We fit out showrooms and exhibition stands. One customer wants a piano-playing robot for visitors: two jointed arms, each with a five-fingered hand.

1. Volume: 50 robots a year, built to order.
2. Site: the table has two patterns of four M5 threads, 8 mm deep, on 93 mm circles 916 mm apart. The white keys' front edges lie 537 mm from the line through both patterns, and their tops 149 mm above the table. The farthest key to be played is 400 mm sideways from its arm's centre.
3. Playing: white keys are at 23 mm pitch and sink 10 mm. Four fingers must play four neighbouring white keys without moving the hand; the thumb plays too. One finger repeats four notes a second, a thumb two.
4. Force: 10 N at a playing fingertip and 15 N at the thumb, for short moments. A gripping finger must hold with the power off.
5. The hand must come off for our own tools: six M4 on a 49 mm circle, a 31.5 mm pilot, and a 3 mm dowel at 20 mm radius. Payload is 5 kg at that face, which must also take a 90 N push.
6. The elbow must be able to move aside while the hand stays put, because the customer films the keys.
7. One person lifts an arm with its hand: 10 kg at most.
8. Supply: 24 V, at most 400 W per arm.
9. No cable outside the arm between table and wrist. Arms to IP54; the hands stay dry.
10. The stop button must work without software, and no arm may drop when power fails.
11. Cost: €35,000 per robot for parts and assembly.
12. The maker is a robot builder with machining, sheet metal, printing and assembly, and suppliers for forgings, castings, extrusions, mouldings, gears, springs, heat treatment, coatings and electronics.

# The design

**The farthest key sets the arm**

The fingers strike about 35 mm behind the keys' front edge. With the hand level and pointing straight at the keyboard, the wrist's bending axis lies some 340 mm behind the struck point. The key 400 mm to the side falls to the index finger, whose tip stands 32 mm off the hand's middle. That puts the wrist about 438 mm from the shoulder. I make the upper arm 256 mm and the forearm 210 mm, 466 mm together, so the elbow is still bent there. The tool face follows 144 mm past the wrist, for a reach of 610 mm.

Six axes would place the hand, but each hand position would then fix the elbow. The customer films the keys, so I add a roll joint in the upper arm. That makes seven axes: four roll joints and three bending joints, alternating.

Now the loads, with the arm stretched level. At the shoulder, 5 kg at 610 mm gives 30 N m. About 5 kg of arm, centred no farther out than half the reach, adds at most 15 N m. That is 45 N m lasting. The 90 N push adds 55 N m for a moment, 100 N m in all. At the elbow, 354 mm from the face, the payload and links ask about 21 N m. At the wrist, 144 mm from it, they ask about 8 N m.

**Joints without play, hollow for the leads**

A planetary reducer would be cheaper. But 5 arcminutes of play in the shoulder moves a fingertip 0.8 m away by 1.2 mm, and the other joints add theirs. I take flat strain wave reducers, whose two rings are also the races of a crossed roller bearing, so no separate output bearing is needed.

Three sizes cover seven joints:

- Large, base and shoulder: 100:1, 60 N m rated and 107 peak.
- Medium, upper arm roll and elbow: 80:1, 30 and 56 N m.
- Small, the last three: 80:1, 10 and 23 N m.

The motors give 0.9, 0.55 and 0.2 N m. At a reducer efficiency of 0.7 that makes 63, 31 and 11 N m, just over each rating. At 180°/s and 100:1, or 225°/s and 80:1, all of them turn at 3,000 rpm.

Behind each motor sits a spring-applied brake. The shoulder's holds 0.8 N m × 100 = 80 N m against the 45 N m load. A rubber wall keeps brake dust off the two optical code discs behind it. The drive board comes last, cooled through the aluminium cover.

Cables outside the arm are ruled out, so every output shaft is a tube. Power at 400 W and 24 V is 17 A, which I carry on two leads of 1.5 mm² (1.3 mm² in the small joints), with one signal lead beside them. In six joints the leads twist along a PTFE-lined bore by up to 178° each way. The tool roll turns 360° each way, too much for that, so it gets a slip ring behind a 5 A fuse.

**Links**

Milled from solid, the upper arm would start as a 3.3 kg block, and no cutter reaches its curved inside. At 100 of each link a year and this cost aim I choose investment castings in A356, with 0.6 mm of stock on the bored seats. Each link slides onto a reducer ring, stops on its collar and is clocked by a dowel. Radial countersunk screws hold it, hidden under rubber bands. On the moving side of a bending joint the next link stops on the output flange and bolts on axially from under a cap instead. At the shoulder, eight M3 on a 30 mm radius take 107 / (8 × 0.03) = 446 N each at peak. At a friction of 0.15 that needs 3.0 kN of preload, above the 2.9 kN proof load of class 8.8, so they must be class 12.9; their heads then press on the cast web with about 200 MPa, near the yield strength of A356, so each needs a steel washer, at most 6 mm across to fit, not yet in the model.

The foot is 108 mm across. Arm, payload and push, 100 N m, load its far pair of bolts, 87 mm from the tipping edge, with 100 / (2 × 0.087) = 575 N each, against a proof load of 8.2 kN for M5 in class 8.8. But the M5x16 bolts reach the very end of the table's 8 mm threads and may bottom before they clamp. Each needs a 1 mm washer, not yet in the model.

**Six motors in a hand**

Tendons from motors in the forearm would have to cross a wrist that turns two full turns, and would tie the hand to the arm. The motors therefore go in the hand. A 41 mm motor for the middle joint does not fit in a finger segment 40 mm long, so each finger has one at the knuckle, and a pair of crossed links bends the middle joint with it. The thumb has two motors, for swing and bend; the second rides inside the thumb.

A finger must hold with its motor off. Spur or bevel gears would need a brake in each finger; a worm can lock by itself. I use one drive six times per hand: a 13 mm gearmotor of 84:1 with a 20:1 worm at an efficiency of 0.32. It gives 0.145 × 20 × 0.32 = 0.93 N m lasting and 1.28 N m peak. Repeating one drive also serves the cost.

Because the middle joint follows, a fingertip's effective lever is longer than its distance. At key contact it is 74 mm plus 1.4 × 34 mm, about 122 mm, so 10 N asks 1.2 N m, and the finger's opening spring a little more. The thumb's 15 N at 73.5 mm asks 1.1 N m. Both are within peak torque only.

The drive's seat is 18.1 mm wide, so knuckles stand at 19 mm pitch. Splaying the fingers by up to 7.5° brings the tips to about 23 to 24.5 mm, one white key each. A spring in each finger pulls it open, the same way a key does, so the links never cross their play while playing.

Finger bones, drive seats and palm frame are milled from 7075. The frame is a 3 mm deck on a keel, 8 mm deep together. With 10 N on four fingertips, the keel's narrowest part, 127 mm behind them, sees 5.1 N m. Over 13 × 8² / 6 = 139 mm³ that is 37 MPa. I expect up to 80 MPa locally and about 1 mm of sag at the tips, both still to be tested.

The hand's shells are printed in PA12. Each palm or back shell is needed only 50 times a year, too few to pay for a mould. The cord covers behind the bases, 100 a year, are printed too. Fingertip pads, thumb tips and the thumbs' ribbed boots are moulded in rubber or silicone, since they need grip or stretch.

**Building and servicing**

Each joint is built and run in on the bench as a cartridge. The base is bolted down and its cord cover slid on from behind and screwed to it, then the arm grows outward: plug in the leads, push the cartridge home, drive its screws and stretch a band over them, then add the next link with its own screws and band, or screws and cap. A spare turn of lead in each link lets the next cartridge be plugged in clear of its seat. The hand is built on its palm frame and slides into a wrist adapter. Three screws and one plug free it, and its cable comes with it. Six M4 bolts then free the adapter and bare the tool face. Finger covers come off with one screw each.

**Check against the brief**

- Site fit: met once the foot bolts have their washers. Farthest key: met; 438 of 466 mm used.
- Four neighbouring keys: met; tips within about 2 mm of key pitch. The thumb plays too, but from an arm pose of its own, so not in one chord with the fingers.
- Repeat rate: to be tested. At 100°/s a finger needs 0.22 s for 11° down and back, and the thumb 0.42 s for 21°. That is 4.5 and 2.4 notes a second before acceleration.
- Fingertip 10 N: to be tested. It asks about 1.2 of the 1.28 N m peak, and the worm's efficiency depends on its grease. A finger lasts at about 7.5 N.
- Thumb 15 N: met as a peak by calculation when it bends, 1.1 of 1.28 N m. Swinging sideways while fully bent, it gives only about 12 N. If a grip needs 15 N that way too, the swing motor must be a quarter stronger; the customer has to say.
- Holding unpowered: to be tested. At an efficiency of 0.32, under one half, the worm should lock, but that depends on its grease.
- Tool face: pattern met. The 5 kg is met if its centre lies within about 40 mm of the face; beyond that the wrist exceeds 10 N m. The 90 N push on top of it isn't shown yet: about 53 of 56 N m at the elbow and 100 of 107 at the shoulder, with the payload's centre at the face, rest on guessed link masses. Both sums must be redone with weighed links. With the power off, both together would make the shoulder's brake slip at 80 N m and the wrist's at 0.2 × 80 = 16 N m. If the customer expects that push with the power off, which I must ask, those brakes need over 1.0 and 0.26 N m. The brakes do hold the load alone, 45 and 8 N m. The reducers' own strength is still to be confirmed with their maker.
- Elbow moving aside: met by the seventh axis. At the farthest key the arm is nearly straight, so there the elbow moves on a circle of only about 79 mm radius.
- Mass: met by estimate, 7.8 + 0.54 + 0.11 + 0.03 for the cord cover = 8.48 kg per arm; to be weighed.
- 24 V: met. 400 W: to be tested. The controller caps the joints' sum at 280 W. That leaves 28 W for the brakes (7 × 4), 65 W for the hand (6 × 0.45 A × 24 V) and 27 W for the electronics. The joints cannot all give full torque at full speed; even the shoulder alone would ask 0.9 N m × 314 rad/s = 283 W and its losses.
- Cables: met once the customer agrees to a hole in the table, which I have yet to ask. Behind the base the power cord drops 57 mm and goes through the table, which needs a 25 mm hole there: facing the keys, 13 mm to the left of each arm's centre and 120 mm behind it. Left bare, that stretch would miss the brief, so a cover of 2 mm PA12 encloses the cord and the stop button's lead from their plugs' ends down to the table. Two M2.5 screws hold it to the base, and it leaves the power switch and the antenna free. A lead in the Ethernet or USB socket would still lie outside, so those two are for setting up, with the cover off. A short loop under the wrist feeds the hand.
- IP54: to be tested. O-rings and long greased spigots seal the arms' fixed seams, but the turning ones have only a stepped 0.3 mm gap, so the reducers must be ordered with a seal there; the hands' knuckles are open.
- Stop and power loss: to be tested. Relays cut the brakes' and drives' supply without software, and the brakes fall in. The stop button sits in a bought box that I deliver with each robot, with a lead and a straight plug for each base. It has two opening contacts for each arm, so that it stops both. A start button in the same box has one closing contact for each arm, since only that sets the relays again.
- Cost: not costed; the whole parts list, the stop button's box and the assembly must be priced before release. Castings, three joint sizes, one repeated finger drive and printed shells serve it.

Some weak spots stay open. A worm wheel tooth bears an estimated 45 N at a fingertip, so with the hand on, the controller stops the arm at 30 N more than the playing force: 10 + 30 = 40 N on one finger. As playing force it counts only what the finger motors' currents show at that moment: counting a planned chord of four would allow 40 + 30 = 70 N, and one finger might catch it all. Whether the arm feels so light a touch in time is still to be tested. The twisting leads and the thumb's boot have no proven life and need an endurance test first. With the thumb fully under the palm, the index finger meets it past about 65° of bend. The controller therefore stops that finger at 60° while the thumb is there, and keeps the thumb out while the finger is bent further. The model has neither this limit nor the box with the stop and start buttons, so the box must be ordered besides its parts list.

design.py (build123d, millimetres) builds the pieces and their assembly, and ends with product, the parts list, where each made piece names the folder of its shop programs. Part 1 of 5:

FILE: design.py
"""Piano-playing robot: two seven-axis arms with strain wave joints, each carrying a five-finger hand."""
import functools
import math
from collections import defaultdict
from dataclasses import dataclass

from build123d import *


# ---- Station ----
LINK_LENGTHS = (240.5, 0, 256, 0, 210, 0, 144)  # along the arm, from each axis' point to the next
ARM_RANGES = (178, 130, 178, 135, 178, 128, 360)  # each way from the upright arm
ARM_SPEEDS = (180, 180, 225, 225, 225, 225, 225)
AXIS_NAMES = ("base", "shoulder", "upper arm roll", "elbow", "forearm roll", "wrist bend", "tool roll")
BASE_SPACING, FOOT_TURN = 916, 90
TABLE_Z = 8  # the table's top: the foot bolts go so far into it
ARM_POSE = {"right": (62.5, 46, 6.5, 91, 72, -78.5, 131), "left": (-76.5, 45, -2, 95.5, -77, -80.5, -135)}
ROLL_SEAMS = (139, 148, 133, 117)  # above the foot, shoulder, elbow and wrist axes
SEAM_GAP = 0.3  # between the two collars of a reducer, and from its collar to a hub
FIT = 0.04  # play of spigots and bonded seats, off the shaft
SHAFT_GRIP, SEAT_GRIP, SEAL_GRIP = 0.008, 0.015, 0.04  # interference of the bearing rings that turn with the motor (k5, N7) and of shaft seals
RING_PLAY = 0.02  # each bearing's other ring slides into place (H7, f6)
DISC_GRIP, DISC_HUB, DISC_LIP, DISC_T = 0.015, 5, 0.6, 1.2  # code discs: interference (with retaining compound), length of the joint disc's hub, stop lip, thickness
STATOR_SHRINK = 0.0014  # of its diameter; it drops into the housing at 130 C and keeps half of its grip at 80 C
LEAD_IN = 0.4
CAST_STOCK = 0.6  # on the bores and faces of the links
BAND_DEPTH, BAND_THICKNESS, BAND_STRETCH = 0.6, 1.2, 0.8  # the stretch is on the diameter

# ---- Threads and screw heads ----
PITCH = {2: 0.4, 2.5: 0.45, 3: 0.5, 4: 0.7, 5: 0.8}
CLEARANCE = {2: 2.3, 2.5: 2.8, 3: 3.4, 4: 4.5, 5: 5.5}
CAP_HEAD = {2: (3.8, 1.5), 2.5: (4.5, 2), 3: (5.5, 2.5), 4: (7, 3), 5: (8.5, 4)}  # head, key
SUNK_HEAD = 2.24  # times the thread
SUNK_BELOW = 0.2  # a countersunk head under a round face


# ---- Joint modules: z is the axis, 0 the seam between the links, the output faces +z ----
@dataclass(frozen=True)
class Plug:
    """A row of crimped pins that stands in the module. The drive board has sockets, and is pushed straight onto them."""
    angle: float
    poles: int
    pitch: float
    width: float
    pin: float
    socket: float  # its hole in the board


@dataclass(frozen=True)
class Train:
    """Shafts and axial stack of a module. The large and the medium module share one."""
    name: str
    ring: float  # width of each reducer ring
    shaft_d: float
    bearing_d: float
    out_d: float
    out_bearing: tuple  # outside, width
    cable_bore: float
    wire: float  # each power wire to the next joint: 1.5 or 1.3 mm2
    bundle: float  # round all three leads
    discs: tuple  # code discs of the joint's and the motor's encoder
    stack: float  # stator iron
    brake: tuple  # diameter, length
    board: tuple  # diameter, thickness, room for parts
    post_r: float
    phase_lead: float  # each of the motor's three: 1.5 or 0.5 mm2
    motor_plug: Plug
    plug_r: float
    onward_r: float  # where the leads to the next joint leave the board
    heat_rib: tuple  # on the cover, over the bridge's transistors: spans in x and y
    wave: tuple  # the wave washer: its number of waves and its free height

    flange_top = property(lambda t: t.ring + FLANGE_T)
    flange_back = property(lambda t: -t.ring - FLANGE_T)
    seal_z = property(lambda t: -t.ring - 0.3)
    bearing_z = property(lambda t: -t.ring - 2.5)
    chamber_z = property(lambda t: t.bearing_z - BEARING_W)
    stator_z = property(lambda t: t.chamber_z - 2.5)
    rotor_z = property(lambda t: t.stator_z + 0.5)
    rotor_back = property(lambda t: t.stator_z - t.stack - 0.5)
    key_z = property(lambda t: t.stator_z - t.stack / 2)
    wall_z = property(lambda t: t.rotor_back - SPACER_L)
    wall_back = property(lambda t: t.wall_z - REAR_WALL)
    brake_back = property(lambda t: t.wall_back - t.brake[1])
    dust_back = property(lambda t: t.brake_back - DUST_WALL)
    shaft_back = property(lambda t: t.dust_back - 0.8)
    steady_z = property(lambda t: t.out_back + DISC_HUB + 0.7)  # the bearing that steadies the output shaft's tail
    shaft_front = property(lambda t: t.ring - 2 - t.out_bearing[1] - 1)
    out_back = property(lambda t: t.shaft_back - 1 - DISC_T)
    board_z = property(lambda t: t.out_back - READ_HEAD - READ_GAP)
    cover_z = property(lambda t: t.board_z - t.board[1] - t.board[2])
    flat_y = property(lambda t: t.shaft_d / 2 - SHAFT_FLAT)
    hub_d = property(lambda t: t.shaft_d + 2)  # of the motor's code disc: the dust seal runs on it
    sleeve_d = property(lambda t: round(t.phase_lead + 0.9, 1))
    end_d = property(lambda t: t.shaft_d - FIT)  # the motor shaft beyond its journals
    lane_pitch = property(lambda t: (t.cable_bore - 2 * LINER_WALL - t.wire) / 2 - 0.1)
    clamp_pitch = property(lambda t: max(t.lane_pitch, (t.wire + SIGNAL_CABLE) / 2 + 0.6))
    wire_hole = property(lambda t: round(t.wire - 0.4, 1))
    inlet_r = property(lambda t: t.board[0] / 2 - 6)
    lane_z = property(lambda t: t.cover_z + t.board[2] / 2)


@dataclass(frozen=True)
class Module:
    name: str
    train: Train
    skin_r: float
    bore: float  # the link's seat for the reducer
    spline_d: float
    size: int  # of the strain wave gear
    ratio: int
    rated: int
    peak: int
    stator_d: float
    rotor_d: float
    screws: int  # in each circle
    screw: float
    case_screw: float
    case_circle: float
    out_circle: float
    band_w: float
    seal: int  # bore of the O-ring on each face of the reducer, inside its screws
    cap_r: float
    cap_rise: float

    case_r = property(lambda m: m.stator_d / 2 + CASE_WALL)
    room_r = property(lambda m: m.case_r - 1.5)
    collar = property(lambda m: m.band_w / 2 - 1.2)  # from the seam: the bright ring between two bands
    dowel_angle = property(lambda m: 90 + 180 / m.screws)
    notch_z = property(lambda m: m.collar + RING_DOWEL + 1)
    recess_r = property(lambda m: m.cap_r - 1.5)
    cap_seal = property(lambda m: round(2 * m.recess_r - 2))


FLANGE_T, PILOT_L, BEARING_W, SPACER_L, REAR_WALL, CASE_WALL, SHIELD_T, COVER_T, COVER_SKIRT, COVER_BOSS = 3, 1, 4, 3, 6, 2, 0.5, 1.5, 3, 4.4
SHAFT_FLAT, KEY_W, KEY_L, KEY_DEPTH, BRAKE_EAR = 0.6, 2, 8, 1.2, 2
POST_ANGLES, CASE_ANGLES, CABLE_WINDOW, INLET_PITCH, INLET_OPEN = (30, 150, 270), (60, 180, 300), 15, 5.5, 7
DUST_WALL, DUST_SEAL, DUST_STRETCH = 1.5, 1.5, 0.7  # the wall is stretched over the seal by so much on the diameter
FLANGE_SCREW, SHAFT_FLOAT = 2, 0.5  # the float: between the output shaft's shoulder and the wave generator's bearing
BRAKE_PLUG, PLUG_PLAY, PIN_REACH, CRIMP_L = Plug(300, 2, 3, 2.4, 1, 1.6), 0.1, 3.5, 4
SOCKET_TAIL, SOCKET_H, SOCKET_FLANGE = 1.2, 2.5, 0.4  # in the board, above it, and the flange's thickness
SLIP_RING, SLIP_ROTOR, SLIP_RING_IN, TOOL_TAP = (7, 20), (6, 1.5), 3.5, (15.5, 5)  # diameters and lengths; its depth in the tool roll's shaft; its fused hole along and beside the lane
TIE_W, TIE_T, TIE_HEAD, TIE_AHEAD = 2.5, 1, (4, 3, 4.4), 2.5  # the tie round a bending module, and how far it lies ahead of the rear wall
CLIP_W, CLIP_T, CLIP_SCREW = 5, 1, 6  # the clip under each cap, and how far its screw lies beside the leads
LANE_ANGLE, SIGNAL_CABLE, BRAKE_CABLE, BEND = 210, 1.6, 1, 3.5  # bends in diameters
CLAMP_T, CLAMP_BACK, LEAD_SQUEEZE, CLAMP_SQUEEZE, LINER_WALL, LINER_FLANGE = 1.5, 5, 0.1, 0.5, 0.5, 1
PAD_T, PAD_GAP, CHIP_H, RIB_CORNER = 1, 0.8, 1, 1.5  # the thermal pads as cut and as squeezed
READ_HEAD, READ_GAP, TRACK_IN = 0.9, 1.6, 2  # the encoders' read heads; a code track lies so far inside its disc's rim
WAVE_GAP, WAVE_T, WAVE_PRESS = 0.8, 0.2, 0.2  # wave washer behind the motor's floating bearing
RING_DOWEL, DOWEL_PLAY = 3, 0.06
HEAVY = Train("large", 11, 25, 32, 12, (18, 4), 9, 2.2, 4.6, (22, 37), 14, (48, 8), (50, 1.6, 4), 21, 2.2, Plug(350, 3, 5, 3.6, 2, 2.8), 21, 19.5, ((12.6, 16.6), (-15.3, 6.7)), (6, 1.6))
LIGHT = Train("small", 9, 17, 23, 9, (14, 4.5), 7, 1.8, 4, (19, 26.8), 10, (37, 6), (38, 1.2, 3.8), 15.5, 1.2, Plug(0, 3, 3, 2.4, 1, 1.6), 16, 14.5, ((7, 13), (-3.5, 3.5)), (5, 1.35))
LARGE = Module("large", HEAVY, 40, 74, 51, 20, 100, 60, 107, 57, 35, 8, 3, 3, 33.5, 30, 7, 53, 34.5, 3)
MEDIUM = Module("medium", HEAVY, 35, 64, 43, 17, 80, 30, 56, 50, 32, 8, 3, 2.5, 29.4, 26, 7, 45, 30.5, 3)
SMALL = Module("small", LIGHT, 28, 51, 34.5, 14, 80, 10, 23, 38, 24, 6, 2.5, 2, 23, 21, 6, 36, 25, 3)
MODULES = (LARGE, LARGE, MEDIUM, MEDIUM, SMALL, SMALL, SMALL)


# ---- Links: the origin is on the bending axis (y), z runs along the arm ----
@dataclass(frozen=True)
class Link:
    roll: Module
    bend: Module
    roll_z: float  # seam of the roll joint
    seam_y: float  # seam of the bending joint
    end_y: float  # the barrel's closed end, or the hub's rim
    end_r: float
    edge: float
    skin: tuple  # rows: z, half width, y from, y to, fullness
    room: tuple
    slack: tuple  # corners of the harness' spare turn, which lets the next module be plugged in well clear of its seat
    crown: float = 0  # of a barrel's end
    blend: tuple = ()  # between a housing's neck and barrel: in the throat and at the back


LINK_WALL, HUB_WEB, CAP_SKIRT, CAP_SEAL_Z = 2.7, 3.5, 4, -1.1
STRAIGHT, EDGE_FULLNESS = 11, 2.3  # a barrel or hub is straight so far from its seam; a barrel's edge is a little fuller than an arc
THROAT = 1.25  # the middle of a housing's throat lies so many barrel radii under the bending axis
PRY_NOTCH = (6, 1, 1)  # under each cap's rim: width, height, reach
SHOULDER = Link(LARGE, LARGE, ROLL_SEAMS[0] - LINK_LENGTHS[0], 14, -69, 37, 18,
                ((-101, 40, -40, 40, 2), (-87, 40, -40, 40, 2), (-79, 38, -40, 37.5, 2), (-70, 34, -40.5, 27.5, 2), (-62, 31, -42.5, 14, 2), (-54, 29.5, -46, 4, 2.1),
                 (-45, 29.5, -51, -1, 2.2), (-33, 30, -57.5, -4, 2.3), (-18, 29, -61, -7, 2.4), (0, 27, -57, -8, 2.4)),
                ((-120, 36.9, -36.9, 36.9, 2), (-88, 36.2, -36.3, 36, 2), (-81, 34.5, -36.2, 33.5, 2), (-72, 30.5, -36.1, 24, 2), (-63, 26.5, -36, 9, 2), (-54, 24, -35.9, 0, 2), (-45, 22.5, -35.8, -4, 2), (-20, 22, -35.5, -5, 2)),
                ((18, 0, -73), (17, -30, -74), (-22, -25, -69), (-22, -6, -64), (0, -10, -58)), 7, (7, 18))
UPPER_ARM = Link(MEDIUM, LARGE, ROLL_SEAMS[1], 14, 46, 35.5, 0.8,
                 ((10, 32, 18, 41, 3), (22, 31, 16, 43, 3), (36, 28, 15, 43, 2.6), (46, 26, 11, 42, 2.3), (54, 26, -3, 40, 2.1), (61, 28, -19, 38, 2),
                  (69, 30.5, -31, 37, 2), (81, 34, -35, 35.5, 2), (96, 35, -35, 35, 2), (148, 35, -35, 35, 2)),
                 ((41, 11, 21, 30.4, 2), (48, 14.5, 14, 30.5, 2), (56, 20, 0, 30.6, 2), (64, 25.5, -19, 30.7, 2), (72, 28.5, -28, 30.8, 2), (83, 30.7, -30.6, 30.9, 2), (96, 31.2, -31.2, 31.2, 2), (151, 31.6, -31.6, 31.6, 2)),
                ((15, 24, 65), (26, -8, 73), (-2, -28, 78), (-24, -12, 76), (-23, 12, 71), (0, 0, 66)))
ELBOW = Link(MEDIUM, MEDIUM, ROLL_SEAMS[1] - LINK_LENGTHS[2], 12, -63, 33.5, 13,
             ((-108, 35, -35, 35, 2), (-90, 35, -35, 35, 2), (-81, 34, -35, 33, 2), (-71, 30, -36, 24, 2), (-61, 27, -39, 11, 2), (-51, 26, -43.5, 2, 2.1),
              (-41, 26, -48.5, -3, 2.2), (-30, 26, -53.5, -5, 2.3), (-16, 25, -56, -7, 2.4), (0, 23, -52, -8, 2.4)),
             ((-126, 31.9, -31.9, 31.9, 2), (-91, 31.2, -31.3, 31, 2), (-83, 30.5, -31.2, 29.5, 2), (-73, 27, -31.1, 21, 2), (-62, 23, -31, 7, 2), (-52, 20.5, -30.9, -1, 2), (-42, 18.5, -30.8, -6, 2), (-17, 18, -30.5, -7, 2)),
                ((18, -3, -81), (15, -25, -79), (-20, -20, -77), (-17, -2, -70), (0, -11, -62)), 6, (6, 17))
FOREARM = Link(SMALL, MEDIUM, ROLL_SEAMS[2], 12, 41, 31.5, 0.8,
               ((8, 28, 16, 36, 3), (20, 27, 14, 38, 3), (32, 22, 13, 38, 2.6), (42, 20, 9, 37, 2.3), (50, 21, -3, 35, 2.1), (57, 23, -17, 33, 2),
                (65, 26, -26, 30.5, 2), (77, 28, -28, 28.5, 2), (90, 28, -28, 28, 2), (133, 28, -28, 28, 2)),
               ((37, 8.5, 17, 24.1, 2), (44, 12, 11, 24.2, 2), (52, 16.5, -1, 24.3, 2), (60, 21, -16, 24.4, 2), (68, 23.5, -22.5, 24.5, 2), (77, 24.5, -24.3, 24.6, 2), (90, 24.8, -24.8, 24.8, 2), (136, 25.1, -25.1, 25.1, 2)),
                ((13, 18, 58), (22, -8, 73), (7, -20, 70), (-19, -12, 72), (-17, 12, 57), (0, 0, 59)))
WRIST = Link(SMALL, SMALL, ROLL_SEAMS[2] - LINK_LENGTHS[4], 9, -54, 27, 11,
             ((-77, 28, -28, 28, 2), (-66, 28, -28, 28, 2), (-58, 27, -30, 26, 2), (-52, 25.5, -33, 18, 2), (-46, 24, -37, 7, 2), (-40, 23, -41, 0, 2.1),
              (-33, 22.5, -45, -3, 2.2), (-24, 22, -48, -5.5, 2.3), (-12, 21, -48, -8, 2.4), (0, 19, -45, -9, 2.4)),
             ((-94, 25.4, -25.4, 25.4, 2), (-65, 24.7, -24.8, 24.4, 2), (-60, 24, -24.7, 22, 2), (-54, 21.8, -24.6, 14, 2), (-47, 18.4, -24.5, 3, 2), (-40, 16.2, -24.4, -3, 2), (-33, 15, -24.3, -6, 2), (-12, 14.5, -24, -7, 2)),
                ((14, -3, -53), (11, -21, -54), (-11, -22, -54), (-13, -5, -48), (0, -10, -39)), 4, (5, 13))
WRIST_TUBE = Link(SMALL, SMALL, ROLL_SEAMS[3], 9, 33, 26, 0.8,
                  ((6, 22, 13, 29, 3), (16, 22, 11, 31, 3), (26, 19, 10, 31.5, 2.6), (34, 19, 7, 31, 2.3), (41, 20, -3, 30, 2.1), (47, 22, -17, 29, 2),
                   (53, 25, -26, 28.5, 2), (63, 28, -28, 28, 2), (76, 28, -28, 28, 2), (117, 28, -28, 28, 2)),
                  ((30, 9.5, 15, 24.1, 2), (36, 12.3, 9, 24.2, 2), (43, 16, -1, 24.3, 2), (50, 20.3, -16, 24.4, 2), (56, 23, -22.5, 24.5, 2), (63, 24.5, -24.3, 24.6, 2), (76, 24.8, -24.8, 24.8, 2), (132, 25.2, -25.2, 25.2, 2)),
                ((13, 18, 55), (20, -4, 56), (5, -19, 56), (-17, -11, 56), (-16, 15, 48), (0, 0, 48)))
LINKS = (SHOULDER, UPPER_ARM, ELBOW, FOREARM, WRIST, WRIST_TUBE)
PORT_D, PORT_ANGLE, PORT_DEPTH, PORT_APPROACH, PORT_LIFT = 7, 24, 26, 5, 2.6  # cable way drilled from under each cap into the neck
HARNESS_SLEEVE, SLEEVE_LENGTHS = (6, 7.2), {"long": 20, "short": 17}  # lines that way and the wrist's bore

# ---- Base ----
FOOT_R, FOOT_H, FLARE_TOP, FOOT_BOLT_R, FOOT_BOLT, FLUTE_W, FOOT_ROOM_R = 54, 8, 115, 46.5, 5, 10, 38
FLARE = ((49.5, 24), (44, 50), (41, 82))
BOSS_W, BOSS_H, BOSS_Y, BOSS_EDGE = 52, 76, 54, 6
PANEL_W, PANEL_H, PANEL_T, PANEL_Z, PANEL_SCREWS, WINDOW = 47, 56, 3, 44, (41, 50), (38, 44)
PANEL_PARTS = {"power": (-10, 13, 16), "switch": (12, -15, 12), "io": (-11, -13, 12), "lan": (2, -2, 12), "usb": (5.5, 17, 8), "radio": (15.5, 9, 6)}  # x, z, thread
PANEL_CABLES, POWER_CORD = {"power": 4, "switch": 1.6, "io": 2.5, "lan": 2, "usb": 2, "radio": 1.1}, 7
ANTENNA_D, ANTENNA_NUT, ANTENNA_REACH, ANTENNA_DROP, ANTENNA_BEND = 7, (9.2, 10), 42, 42, 8  # it stands out behind the panel and hangs down
CORD_COVER_T, CORD_COVER_SIDE, CORD_COVER_FOOT = 2, 92, (60, 25)  # wall; y where its side by the antenna starts; y and z of the corner cut out for the foot
CORD_COVER = ((-2, BOSS_W / 2 + CORD_COVER_T), (44, 135), (0.5, BOSS_H + CORD_COVER_T))  # spans in x, y and z
CORD_COVER_SCREWS = (((10, 49, BOSS_H), (0, 0, 1)), ((BOSS_W / 2, 49, 45), (1, 0, 0)))  # on the boss' top and side, each with its way out
FLOOR_R, FLOOR_T, FLOOR_RECESS, FLOOR_SCREW_R = 47, 2.5, 3.5, 42.5
GASKET_T, GASKET_GAP = 0.6, 0.5
CONTROLLER_D, CONTROLLER_POSTS, CONTROLLER_LIFT, POWER_POLES = 70, 42, 6, 7.2
CONTROLLER_PLUGS = {"power": (21, 0), "drives": (-19, 0), "can": (-26, 14), "switch": (26, -11), "usb": (3, 29), "lan": (12, 27), "io": (-8, 27), "radio": (4, -22)}
BASE_SLACK = ((10, -8, 41), (10, 20, 43), (-28, 20, 50), (-28, -22, 54), (16, -33, 57))  # corners of the spare turn in the first module's leads, which lets it be plugged in above the base

# ---- Tool flange ----
TOOL_L = LINK_LENGTHS[6] - ROLL_SEAMS[3]
TOOL_BOLT_R, TOOL_PILOT, TOOL_PILOT_DEPTH, TOOL_PLATE, TOOL_POCKET_R, TOOL_PIN_R = 24.5, 31.5, 2, 6.5, 24, 20
TOOL_PORT_Z, TOOL_PORTS, TOOL_PORT_D = 16.2, (150, 90, 270), 7  # the socket and the two buttons, set with thread sealant
TOOL_BOARD_D, TOOL_BOARD_SCREWS, TOOL_INLET_R, TOOL_OUTLET, TOOL_BUTTON_PLUG = 38, 22, 9, (5, -9.5), (-8, -11)
TOOL_RECESS, TOOL_BOARD_LIFT = (17.5, 1), 2  # radius and depth of the room for the board's underside, and its spacers

# ---- Worm drive of every hand axis: the origin is on the knuckle axis (y), x toward the tip, z to the back of the hand ----
GEAR_MODULE, WHEEL_TEETH, WHEEL_W, WHEEL_R, WORM_D, WORM_L, BACKLASH, END_PLAY = 0.7, 20, 6, 8, 7, 6.6, 0.04, 0.04
WORM_LEAD = math.pi * GEAR_MODULE
TOOTH_SHIFT = 0.25  # of the pitch goes from the hardened worm's thread to the wheel's teeth, so that one tooth bears 45 N on a fingertip
WORM_Z = -(WORM_D + GEAR_MODULE * WHEEL_TEETH) / 2
PIVOT_D, PIN_D, RUNNING, PRESSED, DRIVE_PIN_R, SPINDLE_FLAT, SPINDLE_L = 3, 2.02, 0.03, -0.01, 3.8, 1, 4
PIN_SEAT, HOLE_LEAD = 2, 0.3  # the smallest reamer, so the pins are bought oversize: h6 in H7 is 0.004 to 0.02 tight
GEARMOTOR_TORQUE, WORM_EFFICIENCY = (0.145, 0.2), 0.32  # lasting (2.3 mN m x 84 x 0.75) and peak; mesh, thrust face and journals in MoS2 grease, friction 0.1
GEARMOTOR_D, GEARMOTOR_L, GEARMOTOR_RPM, GEARMOTOR_RATIO, GEARMOTOR_NOSE = 13, 41, 28000, 84, (10, 4, 0.5)  # 21.5 of motor and three stages; the nose: pilot, length, depth of its flat
REAR_BUSH, REAR_THRUST, NOSE_FLANGE, NOSE_THRUST, WORM_COLLAR, WORM_WAY = (5, 4), -7.8, (6, 0.8), 3.5, (7.5, 1), 8.8  # diameter and length of each; x of the thrust faces
BUSH_PIN, BUSH_PIN_R = (1.5, 16), 4.4  # the coiled pin across seat and rear bush: diameter and length; its height over the worm's axis
SEAT_BACK, SEAT_FRONT, SEAT_TOP, SEAT_BOTTOM, SEAT_CORNER = -16, -7, 4.5, -18.2, 5
WORM_SHIM = 0.2  # 0.1 to 0.3 in steps of 0.05, chosen by a depth gauge before the worm goes in, for 0.02 to 0.07 of end play
SEAT_NOSE, NOSE_TOP, SNOUT_HALF, SNOUT_FLOOR = 7.7, -7.2, 4, -15
CHEEK_R, CHEEK_LOW, CHEEK_IN, POCKET_BACK, WHEEL_POCKET, SEAT_SCREWS = 7.9, -5, 7.2, -9.5, (-8.6, 4.2, -4.6), ((-13, -4), (-13, 4))
FORK_ROOM = -10.8  # the back of the room above the ledges, deep enough for the root of the thumb's boot
TAIL_L, TAIL_H = 8.3, 1.5  # each fork's tails meet the seat's ledges when it is fully open: the axis homes there, stalled at its current limit

# ---- Fingers ----
PHALANX_L, BONE_HALF, BONE_H, FORK_IN, FORK_L, HUB_R, CUTTER_R = 40, 6, 4, 4.5, 21, 6, 1.6
TONGUE_L, TONGUE_HALF, TONGUE_R, NECK_Z, TIP_FORK_L = 8, 3.45, 3.8, -2, 7.2
LINK_Y, LINK_T, LINK_W, LINK_EYE, ROOT_EYE, LUG_PIN_L = 6.1, 1, 2.2, 2.2, 2.7, 14.5  # a link on each side of the bone
LINK_JOURNAL, LINK_SHANK, LINK_GRIP = 3.5, (2.5, 1.8), 0.02  # the stepped pin at each link's root
LINK_ROOT, LINK_LUG = (5.6, 50), (5.1, -40)  # radius and angle of the coupling link's pins
BUSH_D, BUSH_GRIP, BUSH_L, SIDE_PLAY = 4.5, 0.02, {"Knuckle": 3, "Finger": 2.5}, 0.05  # the bushes of both joints take the side thrust too
SEAT_HALF = BONE_HALF + SIDE_PLAY + BUSH_L["Knuckle"]
# The opening spring outweighs the finger and acts the same way as a key does, so link, pins, teeth and thrust face never cross their play.
SPRING_WIRE, SPRING_D, SPRING_COILS, SPRING_FREE = 0.55, 3.8, 28, 21  # 3.8 N with the finger stretched, 9.3 N fully bent
ROLL_PIN_SPRING = 0.08  # a coiled pin is so much thicker than its hole
SPRING_EAR, SPRING_ANCHOR, SPRING_PIN, EAR_R, SPRING_WAY = (4.3, 22), (26.5, 0, 0.6), (1.5, 7), 1.7, 2.1
TIP_REST = 8  # bend of the middle joint in the stretched finger
TANG_L, TANG_HALF, TANG_H, TANG_ROOT, TANG_FLOOR, COVER_START, TIP_START = 28.8, 3.5, 2.4, 10, -1.5, 8.3, 7.3
FINGER_RANGE, FINGER_SPLIT, UNDERSIDE_START, HOOD_T = 80, -2.5, 21.5, 0.9
TANG_NOSE, TIP_SCREW_AT = (32.8, 0.8), (30.8, 5.2, -0.5)  # where the tang's solid nose ends, and the seat of the screw that holds the tip's cover on it
COVER_SCREW_AT, COVER_SCREW_L, COVER_POST = (26.8, 0, -5.3), 6.5, 4.5  # one screw draws a finger's underside and cover onto its bone
# rows: x, half width, z from, z to, fullness
PHALANX_SKIN = ((COVER_START, 8.3, -7.6, 8.6, 4), (20, 8.3, -7.6, 7.9, 3.6), (36, 8.3, -7.2, 7.4, 3.8))
TIP_SKIN = ((TIP_START, 7.4, -7, 7.1, 3), (16, 7, -7, 6.7, 2.6), (25, 6.9, -8, 5.4, 2.4), (34, 6.9, -10, 2.6, 2.3), (41, 6.2, -11.2, -0.4, 2.2), (44.5, 4.6, -11, -3, 2), (46, 2, -9.2, -5.8, 2))
PAD_START, PAD_Z, PAD_SLOPE = 23.5, -2.6, 11

# ---- Hand: x from the tool flange toward the fingers, z to its back, the right hand's thumb at +y ----
ADAPTER_L, ADAPTER_R, ADAPTER_SEAT, ADAPTER_SCREW_Z, COUPLING_D, COUPLING_Z, LUG_R, LUG_END = 28, (28, 20.5), 12, 21, 34, (14, 26.5), 15, 42.5
ADAPTER_SCREWS, ADAPTER_POCKET, HAND_DOWEL_R, ADAPTER_FLUTE, ADAPTER_WELL = (90, 210, 330), (20, 2), 13.5, 7.6, 7
GLAND_X, GLAND_THREAD, GLAND_H, WRIST_CABLE = 35, (8, 1.25, 10), 10, 3  # the thread: size, pitch, length
KNUCKLE_Z, FRAME_T, SHELL_WALL, SHELL_SPLIT, DECK_HALF = -2, 3, 1.2, -4, 7.2  # the deck reaches so far beside the outer fingers' middle
FRAME_Z = KNUCKLE_Z + SEAT_TOP
KEEL_Z, KEEL_HALF = -2.5, 6.5  # underside and half width of the frame's keel, which lies on the wrist's lug
FRAME_WINDOW, WINDOW_END, FRAME_CORNER = (25, 20), 95, 4  # for the motors' leads, on each side of the keel
FINGERS = {"index": (125, 28.5, 3), "middle": (128, 9.5, 0), "ring": (125, -9.5, -3), "little": (119.5, -28.5, -7.5)}  # knuckle x, y and splay
FINGER_POSE = {"right": (3, 4, 4, 4), "left": (3, 4, 4, 4)}
THUMB_AXIS, CARRIER_REACH, CARRIER_LEAD = (55, 28), 31, 28
SWING_RANGE, THUMB_RANGE, THUMB_BEND = 95, (15, 75), 68
THUMB_POSE = {"right": (SWING_RANGE, THUMB_BEND), "left": (SWING_RANGE, THUMB_BEND)}
# rows: x, y of the little finger's and of the thumb's side, z from, z to, fall of the back toward the sides, radius of its edges and of the palm's
PALM_SKIN = ((28.3, -21, 21, -21, 20.5, 7, 15, 19), (40, -27, 26, -21.5, 19, 6.5, 14, 14), (54, -33.5, 30.5, -21.5, 18, 6, 13, 8), (72, -35.5, 34.5, -21, 17, 6, 12, 8),
             (100, -37.5, 38, -21.6, 14, 4.5, 9, 6.8), (127, -39.4, 39.2, -21.7, 8.5, 1.5, 6.5, 6.5))
RIDGE, RIDGE_BACK, RIDGE_RISE, RIDGE_SLOPE = (26, 8), 11, 1.5, 9  # over each knuckle: half length and radius
KNUCKLE_DOME = (5, 3.5, 1.2)  # on each ridge: radius, how far ahead of its middle, and how far it stands out
KNUCKLE_FRONT, FINGER_WEB, KNUCKLE_CORNER = -2.5, (4.5, 5), 6  # where the back ends; width and depth of its notch between two fingers; radius of its two front corners
BUTTON_X, BUTTON_D, BUTTON_T = 58, 16, 1.2  # on the back of the hand
THUMB_SKIN = ((-49, 9.3, -19.8, -1.2, 2), (-32, 10.9, -20.4, 3, 2.4), (-21, 12, -20.6, 9, 3.5), (-15, 12.2, -20.6, 13.8, 4), (-8, 12.2, -20.6, 12.5, 4))
THUMB_TIP = ((0, 9.4, -9.4, 9.4, 2), (8, 9.1, -8.9, 8.9, 2.1), (15, 8.1, -6.8, 7.6, 2.1), (19.5, 5.8, -3.8, 5.8, 2), (21.5, 2, -0.4, 2.8, 2))
THUMB_RING_W, THUMB_NECK, THUMB_SPIGOT = 3, (15.6, 10), (10, 16)
# The thumb boot on the carrier. Rows: its middle (along the carrier, ahead, outward), half length, half width, fullness, pitch, roll
BOOT_SKIN = ((0, 14, -12, 26, 11.5, 3.6, 0, 58), (1, 12.5, -7.5, 29.5, 15, 3.6, 0, 48), (5, 10, -3, 30, 17, 3.3, 0, 36), (13, 9, -1.5, 31, 16.5, 2.8, 1, 22),
             (22, 14, -0.5, 35, 15.5, 2.8, 4, 11), (32, 17, 0, 33.5, 15, 3.1, 8.5, 3), (40, 22.5, 0, 27.5, 14.5, 3.5, 15, 0))
BOOT_WALL, BOOT_RIBS, BOOT_RIB, BOOT_CUFF, CUFF_STRETCH = 1.3, 8, 1.5, (-12.5, -14.8), 0.3  # the ribs' height; the cuff's span on the thumb
BOOT_SLIT, BOOT_STUD, STUD_GRIP = 6.8, (4, 6), 0.3  # the stud buttons the boot's waist onto the carrier, so that each joint folds its own half
BOOT_ARCH = (35, 93, 22, -6, 12.6, (15, 10))  # in the back's side, under the boot, whose root rolls in there as the thumb swings out: x from and to, y, sill, top, radii
LUG_SCREWS = [(x, y) for x in (31, 38.5) for y in (-9, 9)]
SHELL_SCREWS, SHELL_SCREW_L, SHELL_SCREW_Z, PALM_BOSS_R, BACK_BOSS_R = ((38, -19), (104, 0.5), (33, 18.8)), 16, -5.5, 3.7, 3.3  # the last screw passes beside the frame, behind the boot
HAND_BOARD, HAND_BOARD_X, HAND_BOARD_SCREWS, HAND_BOARD_LIFT = (54, 36, 1.2), 73, ((-23.5, 7), (23.5, 0)), 2
HAND_INLET, BUTTON_PLUG = (-21.5, -5), (-15, -14.5)  # on the board
MOTOR_PLUGS = [(x, side * 15) for x, side in ((20, 1), (8, 1), (8, -1), (20, -1), (-4, 1), (-4, -1))]  # in the right hand index to little finger, then the thumb's bend and swing
FINGER_CABLE, LEAD_Z = 1.5, 10.5
THUMB_LEAD_Y = SEAT_HALF + FINGER_CABLE / 2 + 0.2  # the thumb's lead crosses both its axes outside the cheeks

# ---- What it plays on ----
PLINTH, PLINTH_AT = (1000, 340, 95), (-51, -679)
KEYBOARD, KEYS_AT = (920, 266, 73), (-46, -537)  # the middle of the keys' front edge
GRILLE, GRILLE_X, DISPLAY, DISPLAY_X, PANEL_Y = (170, 4, 13), 350, (46, 30), -215, -190  # length, width and number of each loudspeaker's slots
REST_SLOT, FOOT_NOTCHES, JACKS, JACK_Z, GROMMET = (432, 8), 225, (104, 142), 29, (145, 66, 26)  # at the keyboard's back; the plinth's grommet: x, z, diameter
WHITE_KEYS, KEY_PITCH, KEY_LENGTH, KEY_TOP, BLACK_KEY = 36, 23, 130, 54, (12, 82, 10)
KEY_H, KEY_DIP, KEY_HINGE, KEY_WEB = 12, 10, 122, (8, 1.2)  # the web that each key hangs by: length, thickness
KEY_TILT = round(math.degrees(math.asin(KEY_DIP / KEY_HINGE)), 1)
# Index to little finger, then the thumb's bend: clear of the black keys, on the key, and with the key on its bed
LIFTED, TOUCH, STRIKE = (1, 1, 1, 1, 38), (8, 8, 8, 8, 44), (11.7, 11.6, 11.7, 12, 58.8)
THUMB, THUMB_ASIDE = -1, (10, 30)  # the last of the digits; its swing and bend while the fingers play
# The arms, with the palms level: over the inner keys, at them, with the thumb at its key, and at the outer keys
PLAYING = {"right": {"over": (54.7, 65, 0, 63.6, 66.2, -63.2, 134.3), "inner": (54.7, 69.9, 0, 62.2, 64.6, -64.6, 137.9),
                     "thumb": (33.8, 59.7, 10, 68.6, 48.4, -56.2, 136.9), "outer": (25.1, 58.6, 20, 100.8, 34.6, -81.5, 153.5)},
           "left": {"over": (-58.3, 74.1, 0, 42, -74.8, -61.7, -120), "inner": (-58.3, 78.9, 0, 40.2, -73.2, -62.6, -123.2),
                    "thumb": (-39.6, 66.1, -10, 53.8, -56.3, -54.8, -126.6), "outer": (-32.6, 61.6, -20, 90.5, -40.9, -79.3, -147.7)}}
KEYS_UNDER = {"right": {"inner": (20, 21, 22, 23), "thumb": (24,), "outer": (26, 27, 28, 29)}, "left": {"inner": (13, 12, 11, 10), "thumb": (9,), "outer": (7, 6, 5, 4)}}


# ======== Sketches and features ========
def polar(r, angle, z=0.0):
    return Vector(r * math.cos(math.radians(angle)), r * math.sin(math.radians(angle)), z)


def angles(count, start=0.0):
    return [start + 360 * k / count for k in range(count)]


def profile(points, plane=Plane.XZ):
    """A half section (r, z) to revolve."""
    return Face(Wire.make_polygon([plane.from_local_coords(p) for p in points]))


def ring(bore, outside, z0, z1, plane=Plane.XZ):
    return profile([(bore / 2, z0), (outside / 2, z0), (outside / 2, z1), (bore / 2, z1)], plane)


def oval(z, x0, x1, y0, y1, fullness, count=24):
    """Points round a section across z: fullness 2 is an ellipse, 6 nearly a rectangle."""
    turns = [k * math.tau / count for k in range(count)]
    reach = [(abs(math.cos(t)) ** fullness + abs(math.sin(t)) ** fullness) ** (-1 / fullness) for t in turns]
    return [Vector((x0 + x1 + (x1 - x0) * r * math.cos(t)) / 2, (y0 + y1 + (y1 - y0) * r * math.sin(t)) / 2, z) for t, r in zip(turns, reach)]


def outline(*row):
    points = oval(*row)
    return Face(Wire([Edge.make_spline(points, periodic=True, parameters=list(range(len(points) + 1)))]))


def curve_through(rows, steps):
    """Gives the row at any distance along smooth curves that pass through the rows, steps apart, and never overshoot them."""
    rates = [[(v - u) / h for u, v in zip(a, b)] for a, b, h in zip(rows, rows[1:], steps)]
    slopes = [rates[0], *([2 * p * q / (p + q) if p * q > 0 else 0 for p, q in zip(a, b)] for a, b in zip(rates, rates[1:])), rates[-1]]

    def row_at(s):
        s, k = min(max(s, 0), sum(steps)), 0
        while k < len(steps) - 1 and s > steps[k]:
            s, k = s - steps[k], k + 1
        t, h = s / steps[k], steps[k]
        return [(1 + 2 * t) * (1 - t) ** 2 * a + t * (1 - t) ** 2 * h * p + t * t * (3 - 2 * t) * b + t * t * (t - 1) * h * q
                for a, b, p, q in zip(rows[k], rows[k + 1], slopes[k], slopes[k + 1])]
    return row_at


def even(rows, count):
    steps = [math.hypot(b[0] - a[0], max(abs(v - u) for u, v in zip(a[1:5], b[1:5]))) for a, b in zip(rows, rows[1:])]
    row_at = curve_through(rows, steps)
    return [row_at(i * sum(steps) / (count - 1)) for i in range(count)]


def sections(rows, count=20, plane=Plane.XY):
    """Evenly spaced sections through rows (z, half width, y0, y1, fullness) or (z, x0, x1, y0, y1, fullness)."""
    return [plane * outline(*row) for row in even([r if len(r) == 6 else (r[0], -r[1], *r[1:]) for r in rows], count)]


def block(x, y, z, mode=Mode.ADD):
    """A box from three spans."""
    with Locations((sum(x) / 2, sum(y) / 2, sum(z) / 2)):
        Box(abs(x[1] - x[0]), abs(y[1] - y[0]), abs(z[1] - z[0]), mode=mode)


def hole(at, along, d, depth, **more):
    """A drilled hole; more: countersink, ream."""
    return dict(at=Vector(at), along=Vector(along).normalized(), d=d, depth=depth, **more)


def reamed(at, along, d, depth):
    return hole(at, along, round(d - 0.2, 1), depth, ream=d)


def tapped(at, along, thread, depth, pitch=None):
    pitch = pitch or PITCH[thread]
    return hole(at, along, thread - pitch, depth + 2 * pitch, tap=thread, tap_depth=depth, pitch=pitch)


def sunk(at, along, thread, depth):
    return hole(at, along, CLEARANCE[thread], depth, countersink=SUNK_HEAD * thread)


def drill(holes):
    """Cuts the holes in the part that is being built."""
    cutters = []
    for h in holes:
        r, depth = h.get("ream", h["d"]) / 2, h["depth"]
        if "tap" in h:
            mouth = [(h["tap"] / 2, -0.3), (h["tap"] / 2, h["tap_depth"]), (r, h["tap_depth"])]
        elif "countersink" in h:
            mouth = [(h["countersink"] / 2 + 1.3, -1.3), (r, h["countersink"] / 2 - r)]
        else:
            mouth = [(r, -0.3)]
        point = 0 if h.get("flat") else 0.6 * r
        cutter = Solid.revolve(profile([(0, mouth[0][1]), *mouth, (r, depth), (0, depth + point)]), 360, Axis.Z)
        cutters.append(Plane(h["at"], z_dir=h["along"]) * cutter)
    add(cutters, mode=Mode.SUBTRACT)


def threads(holes):
    return [{"male": False, "d": h["tap"], "pitch": h["pitch"], "from": h["at"], "to": h["at"] + h["along"] * h["tap_depth"]} for h in holes if "tap" in h]


def moved(holes, plane):
    return [{**h, "at": plane.from_local_coords(h["at"]), "along": plane.from_local_coords(h["along"]) - plane.origin} for h in holes]


UP, DOWN = Vector(0, 0, 1), Vector(0, 0, -1)
ON_FLOOR = (Align.CENTER, Align.CENTER, Align.MIN)


# ======== Standard parts ========
def make_cap_screw(d, length):
    head, key = CAP_HEAD[d]
    with BuildPart() as screw:
        revolve(profile([(0, -length), (0.38 * d, -length), (d / 2, 0.12 * d - length), (d / 2, 0), (head / 2, 0), (head / 2, d), (0, d)]))
        with BuildSketch(Plane.XY.offset(d)):
            RegularPolygon(key / 2, 6, major_radius=False)
        extrude(amount=-0.55 * d, mode=Mode.SUBTRACT)
    return screw.part


def make_sunk_screw(d, length):
    head = SUNK_HEAD * d
    with BuildPart() as screw:
        revolve(profile([(0, -length), (0.4 * d, -length), (d / 2, 0.1 * d - length), (d / 2, (d - head) / 2), (head / 2, 0), (0, 0)]))
        with BuildSketch():
            RegularPolygon(d / 3, 6, major_radius=False)
        extrude(amount=-0.44 * d, mode=Mode.SUBTRACT)
    return screw.part


def make_set_screw(d, length):
    with BuildPart() as screw:
        revolve(profile([(0, -length), (0.38 * d, -length), (d / 2, 0.12 * d - length), (d / 2, 0), (0, 0)]))
        with BuildSketch():
            RegularPolygon(0.225 * d, 6, major_radius=False)
        extrude(amount=-0.78 * d, mode=Mode.SUBTRACT)
    return screw.part


def make_bush(bore, outside, length, flange=None):
    """Pressed in along +z, chamfer first; a flange (diameter, thickness) lies below z = 0."""
    r = (outside + BUSH_GRIP) / 2
    foot = [(bore / 2, -flange[1]), (flange[0] / 2, -flange[1]), (flange[0] / 2, 0)] if flange else [(bore / 2, 0)]
    with BuildPart() as bush:
        revolve(profile([*foot, (r, 0), (r, length - 0.3), (r - 0.1, length), (bore / 2, length)]))
    return bush.part


def make_pin(d, length):
    with BuildPart() as pin:
        Cylinder(d / 2, length, align=ON_FLOOR)
        chamfer(pin.edges().filter_by(GeomType.CIRCLE), d / 10)
    return pin.part


def make_ring(bore, outside, z0, z1):
    with BuildPart() as part:
        revolve(ring(bore, outside, z0, z1))
    return part.part


def make_bearing_ring(bore, outside, width, inner):
    back, race, ball = (bore if inner else outside) / 2, (2 * bore + outside) / 6 + (0 if inner else 0.05), (outside - bore) / 8
    with BuildPart() as part:
        revolve(profile([(back, 0), (race, 0), (race, width / 2 - ball), (race + ball, width / 2), (race, width / 2 + ball), (race, width), (back, width)]))
    return part.part


def make_o_ring(bore):
    with BuildPart() as part:
        with BuildSketch(Plane.XZ), Locations((bore / 2 + 0.5, 0)):
            RegularPolygon(0.5, 12)  # the 1 mm cord
        revolve()
    return part.part


def make_standoff(d, length, stud):
    with BuildPart() as post:
        with BuildSketch():
            RegularPolygon(0.8 * d, 6, major_radius=False)
        extrude(amount=length)
        revolve(ring(0, d, -stud, 0))
        revolve(ring(0, d, length - 5, length), mode=Mode.SUBTRACT)
    return post.part


def standoff_threads(d, length, stud):
    return [{"male": True, "d": d, "pitch": PITCH[d], "from": [0, 0, 0], "to": [0, 0, -stud]},
            {"male": False, "d": d, "pitch": PITCH[d], "from": [0, 0, length], "to": [0, 0, length - 5]}]


def collar(r):
    """Stands on z = 0, with the groove for an O-ring round the thread."""
    return [(r, 0.8), (r + 1.3, 0.8), (r + 1.3, 0), (r + 1.6, 0), (r + 1.6, 1.5), (r, 1.5)]


def make_panel_part(d, height, depth, socket, sealed=True):
    """A round socket or button: its collar stands on z = 0, its body lies below."""
    r = d / 2
    seat = collar(r) if sealed else [(r, 0), (r + 1.2, 0), (r + 1.2, 1.5), (r, 1.5)]
    top = [(r - 1, height), (r - 1, 1), (0, 1)] if socket else [(r - 1, height), (r - 1.3, height + 0.8), (0, height + 0.8)]
    with BuildPart() as part:
        revolve(profile([(0, -depth), (r, -depth), *seat, (r, height), *top]))
    return part.part


def make_antenna():
    (d, height), r = ANTENNA_NUT, PANEL_PARTS["radio"][2] / 2
    with BuildPart() as antenna:
        with BuildLine():
            FilletPolyline((0, 0, height), (0, 0, ANTENNA_REACH), (0, -ANTENNA_DROP, ANTENNA_REACH), radius=ANTENNA_BEND)
        with BuildSketch(Plane.XY.offset(height)):
            Circle(ANTENNA_D / 2)
        sweep()
        fillet(antenna.edges().sort_by(Axis.Y)[0], ANTENNA_D / 3)
        revolve(profile([(0, height), (d / 2, height), (d / 2, 2), (r, 2), (r, 6), (0, 6)]))
    return antenna.part


def make_gland():
    """Its long thread lines the hole; the cap nut grips the cable."""
    (thread, _, length), bore = GLAND_THREAD, WRIST_CABLE / 2
    with BuildPart() as gland:
        with BuildSketch():
            RegularPolygon(5.5, 6, major_radius=False)
            Circle(bore, mode=Mode.SUBTRACT)
        extrude(amount=3)
        revolve(profile([(bore + 1, -length), (thread / 2, -length), (thread / 2, 0), (5, 0), (5, GLAND_H - 2), (3, GLAND_H), (bore, GLAND_H), (bore, 0)]))
    return gland.part


def make_plug(d, length):
    r = d / 2
    with BuildPart() as plug:
        revolve(profile([(0, 1), (r - 1, 1), (r - 1, 5), (r + 1, 5), (r + 1, 0.55 * length), (r - 0.5, 0.6 * length), (0.55 * r, length), (0, length)]))
    return plug.part


# ======== Joint modules ========
def radial_angles(m):
    return angles(m.screws, 90)


def axial_angles(m):
    return angles(m.screws, 90 + 180 / m.screws)


def flange_screw_angles(m):
    return angles(m.screws // 2, 90 + 90 / m.screws)


def reducer_holes(m, side):
    """Tapped holes of the output ring (side 1) or the fixed ring (-1)."""
    thread, circle = (m.screw, m.out_circle) if side > 0 else (m.case_screw, m.case_circle)
    return [*[tapped(polar(m.bore / 2, a, side * m.band_w), polar(-1, a), m.screw, 2.2 * m.screw) for a in radial_angles(m)],
            *[tapped(polar(circle, a, side * m.train.ring), DOWN * side, thread, 6.2 if side > 0 else 5.6) for a in axial_angles(m)],
            *[tapped(polar(circle, a, m.train.ring), DOWN, FLANGE_SCREW, 5.6) for a in flange_screw_angles(m) if side > 0]]


def ring_dowel(m, side):
    """Where the dowel stands on a reducer ring, pointing outward."""
    return Plane(polar(m.bore / 2 - 1, m.dowel_angle, side * (m.collar + m.notch_z) / 2), x_dir=UP * side, z_dir=polar(1, m.dowel_angle))


def make_reducer_ring(m, side):
    """The two rigid rings are the races of the crossed roller bearing. A link stops on the ring's collar and is clocked by its dowel."""
    inner, outer, face = m.spline_d / 2, (m.bore - FIT) / 2, side * m.train.ring
    race, gap = (inner + outer) / 2 + side * 0.03, side * SEAM_GAP / 2
    groove, lip = m.seal / 2 - 0.2, race + 3 - side * 0.2
    with BuildPart() as part:
        revolve(profile([(inner, face), (groove, face), (groove, face - side * 0.8), (groove + 1.4, face - side * 0.8), (groove + 1.4, face), (outer, face),
                         (outer, side * m.collar), (m.skin_r, side * m.collar), (m.skin_r, gap), (lip, gap), (lip, gap - 2),
                         (race, gap - 2), (race, -1.2), (race + 1.2, 0), (race, 1.2), (race, gap + 2), (inner, gap + 2)]))
        with BuildSketch(ring_dowel(m, side)):
            Circle(RING_DOWEL / 2)
        extrude(amount=m.skin_r - m.bore / 2 + 0.2)
        drill(reducer_holes(m, side))
    return part.part


def make_flexspline(m):
    return make_ring(m.spline_d - 1.6, m.spline_d - 0.06, 1.5 - m.train.ring, m.train.ring - 1.5)


def make_wave_generator(m):
    t = m.train
    end, r, seat = t.ring - 2, m.spline_d / 2 - 0.85, (t.out_bearing[0] - SEAT_GRIP) / 2
    with BuildPart() as cam:
        revolve(profile([(t.shaft_d / 2, -end), (r, -end), (r, end), (seat, end), (seat, t.shaft_front + 1), (seat - 1, t.shaft_front + 1), (seat - 1, t.shaft_front), (t.shaft_d / 2, t.shaft_front)]))
        block((-5, 5), (t.flat_y + FIT, t.flat_y + 2), (1 - end, t.shaft_front))
    return cam.part


def output_shaft_section(m):
    """The flange alone places it. It slides in both small bearings and its shoulder clears them, so they take no thrust."""
    t, c = m.train, LEAD_IN
    bore, r, rim, pilot, shoulder = t.cable_bore / 2, (t.out_d - RING_PLAY) / 2, m.bore / 2 - 0.2, (m.spline_d - FIT) / 2, t.ring - 2 + SHAFT_FLOAT
    return [(bore, t.out_back), (r - c, t.out_back), (r, t.out_back + c), (r, shoulder), (r + 0.7, shoulder), (r + 0.7, t.ring - PILOT_L), (pilot - c, t.ring - PILOT_L),
            (pilot, t.ring - PILOT_L + c), (pilot, t.ring), (rim, t.ring), (rim, t.flange_top - c), (rim - c, t.flange_top), (bore + c, t.flange_top), (bore, t.flange_top - c)]

def flange_screw_holes(m):
    return [sunk(polar(m.out_circle, a, m.train.flange_top), DOWN, FLANGE_SCREW, FLANGE_T + 1) for a in flange_screw_angles(m)]


def output_shaft_holes(m):
    """Its own screws draw it down on the O-ring; a hub's screws pass through."""
    return flange_screw_holes(m) + [hole(polar(m.out_circle, a, m.train.flange_top), DOWN, CLEARANCE[m.screw], FLANGE_T + 1) for a in axial_angles(m)]


def make_output_shaft(m):
    """Output flange and hollow shaft in one."""
    with BuildPart() as shaft:
        revolve(profile(output_shaft_section(m)))
        drill(output_shaft_holes(m))
    return shaft.part


def make_bore_liner(t, short=False):
    """The three leads twist about each other in it, over the whole length of the shaft. The short one is the slip ring's stop."""
    bore, tail = t.cable_bore - 2 * LINER_WALL, SLIP_RING_IN + SLIP_RING[1] if short else -DISC_LIP - LINER_WALL
    with BuildPart() as liner:
        revolve(ring(bore, t.cable_bore + 2 * SEAL_GRIP, t.out_back + tail, t.flange_top))  # a long one's tail is flared over the code disc's lip after fitting
        revolve(ring(bore, t.cable_bore + 2 * LINER_FLANGE, t.flange_top, t.flange_top + LINER_WALL))
    return liner.part


def make_slip_ring():
    """The brush capsule, which turns with the tool."""
    d, length = SLIP_RING
    with BuildPart() as capsule:
        Cylinder((d - FIT) / 2, length, align=ON_FLOOR)
        chamfer(capsule.edges().sort_by(Axis.Z)[-1], LEAD_IN)
        revolve(ring(0, d / 2 + FIT, 0, length - 3), mode=Mode.SUBTRACT)
    return capsule.part


def make_slip_ring_rotor():
    """Its leads, held by the lead clamp, keep it still."""
    with BuildPart() as rotor:
        revolve(ring(0, SLIP_ROTOR[0], -SLIP_ROTOR[1], 0))
        revolve(ring(0, SLIP_RING[0] / 2, 0, SLIP_RING[1] - 3))
    return rotor.part


def plug_place(t, plug, z=0.0):
    """Its row of pins lies along y."""
    return Rot(0, 0, plug.angle) * Pos(t.plug_r, 0, z)


def plug_pins(t, plug, z=0.0):
    return [(plug_place(t, plug, z) * Pos(0, (k - (plug.poles - 1) / 2) * plug.pitch)).position for k in range(plug.poles)]


def plug_outline(plug, play=0.0, outward=0.0):
    """outward: drawn out so far, to a notch."""
    with BuildSketch() as shape, Locations((outward / 2, 0)):
        RectangleRounded(plug.width + 2 * play + outward, (plug.poles - 1) * plug.pitch + plug.width + 2 * play, plug.width / 2 + play - 0.1)
    return shape.sketch


def make_pin_socket(plug):
    """Soldered into the drive board, on whose back (z = 0) its flange lies."""
    with BuildPart() as socket:
        revolve(ring(plug.pin, plug.socket - PLUG_PLAY, -SOCKET_TAIL, SOCKET_H))
        revolve(ring(plug.pin, plug.socket + SOCKET_FLANGE, 0, SOCKET_FLANGE))
    return socket.part


def make_pin_plug(plug, lead, height):
    """The pins are crimped on the leads and pass their sleeves; the housing is pushed over them until they latch."""
    with BuildPart() as part:
        extrude(plug_outline(plug), height)
        with GridLocations(0, plug.pitch, 1, plug.poles):
            Cylinder(plug.pin / 2, height + PIN_REACH, align=ON_FLOOR)
            Cylinder(lead / 2 + 0.05, height - CRIMP_L, align=ON_FLOOR, mode=Mode.SUBTRACT)
        chamfer(part.edges().group_by(Axis.Z)[-1], 0.3 * plug.pin)
    return part.part


def motor_housing_section(m):
    t, c = m.train, LEAD_IN
    lip, seal, seat = t.shaft_d / 2 + 0.5, (t.shaft_d - SEAL_GRIP) / 2 + 2, (t.bearing_d + RING_PLAY) / 2
    stator, rim, pilot = m.stator_d / 2, m.bore / 2 - 0.2, (m.spline_d - FIT) / 2
    return [(stator + c, t.wall_back), (m.case_r, t.wall_back), (m.case_r, t.flange_back), (rim, t.flange_back), (rim, -t.ring), (pilot, -t.ring), (pilot, PILOT_L - t.ring - c),
            (pilot - c, PILOT_L - t.ring), (lip, PILOT_L - t.ring), (lip, t.seal_z), (seal, t.seal_z), (seal, t.bearing_z), (seat, t.bearing_z), (seat, t.chamber_z + c),
            (seat + c, t.chamber_z), (stator - 0.6, t.chamber_z), (stator - 0.6, t.stator_z), (stator, t.stator_z), (stator, t.wall_back + c)]


def case_screw_z(t):
    return t.wall_z - REAR_WALL / 2 + 0.2


def motor_housing_holes(m):
    return [*[hole(polar(m.case_circle, a, -m.train.ring), DOWN, CLEARANCE[m.case_screw], FLANGE_T + 0.5) for a in axial_angles(m)],
            *[sunk(polar(m.case_r - SUNK_BELOW, a, case_screw_z(m.train)), polar(-1, a), 2, CASE_WALL + 0.5) for a in CASE_ANGLES]]


def make_motor_housing(m):
    with BuildPart() as housing:
        revolve(profile(motor_housing_section(m)))
        drill(motor_housing_holes(m))
    return housing.part


def rear_housing_section(m):
    t, c = m.train, LEAD_IN
    spigot, seat, room, floor = (m.stator_d - FIT) / 2, (t.bearing_d + RING_PLAY) / 2, m.room_r, t.wall_z - BEARING_W - WAVE_GAP
    return [(room, t.cover_z + 0.3), (m.case_r, t.cover_z + 0.3), (m.case_r, t.wall_back), (spigot, t.wall_back), (spigot, t.wall_z - c), (spigot - c, t.wall_z), (seat + c, t.wall_z),
            (seat, t.wall_z - c), (seat, floor), (seat - 1, floor), (seat - 1, t.wall_back), (room - 2, t.wall_back), (room, t.wall_back - 2)]


def rear_housing_holes(m):
    t = m.train
    return [*[tapped(polar(t.post_r, a, t.wall_z), DOWN, 2, REAR_WALL + 1) for a in POST_ANGLES],
            *[hole(p, DOWN, t.sleeve_d - 0.1, REAR_WALL + 1) for p in plug_pins(t, t.motor_plug, t.wall_z)],
            *[tapped(polar(m.stator_d / 2, a, case_screw_z(t)), polar(-1, a), 2, 4) for a in CASE_ANGLES]]


def cable_window(m):
    """Spans in x, y and z of the notch by which the harness reaches the board."""
    return (-CABLE_WINDOW / 2, CABLE_WINDOW / 2), (m.case_r - 5, m.case_r + 1), (m.train.cover_z, m.train.dust_back - 0.5)


def make_rear_housing(m):
    with BuildPart() as housing:
        revolve(profile(rear_housing_section(m)))
        block(*cable_window(m), mode=Mode.SUBTRACT)
        drill(rear_housing_holes(m))
    return housing.part
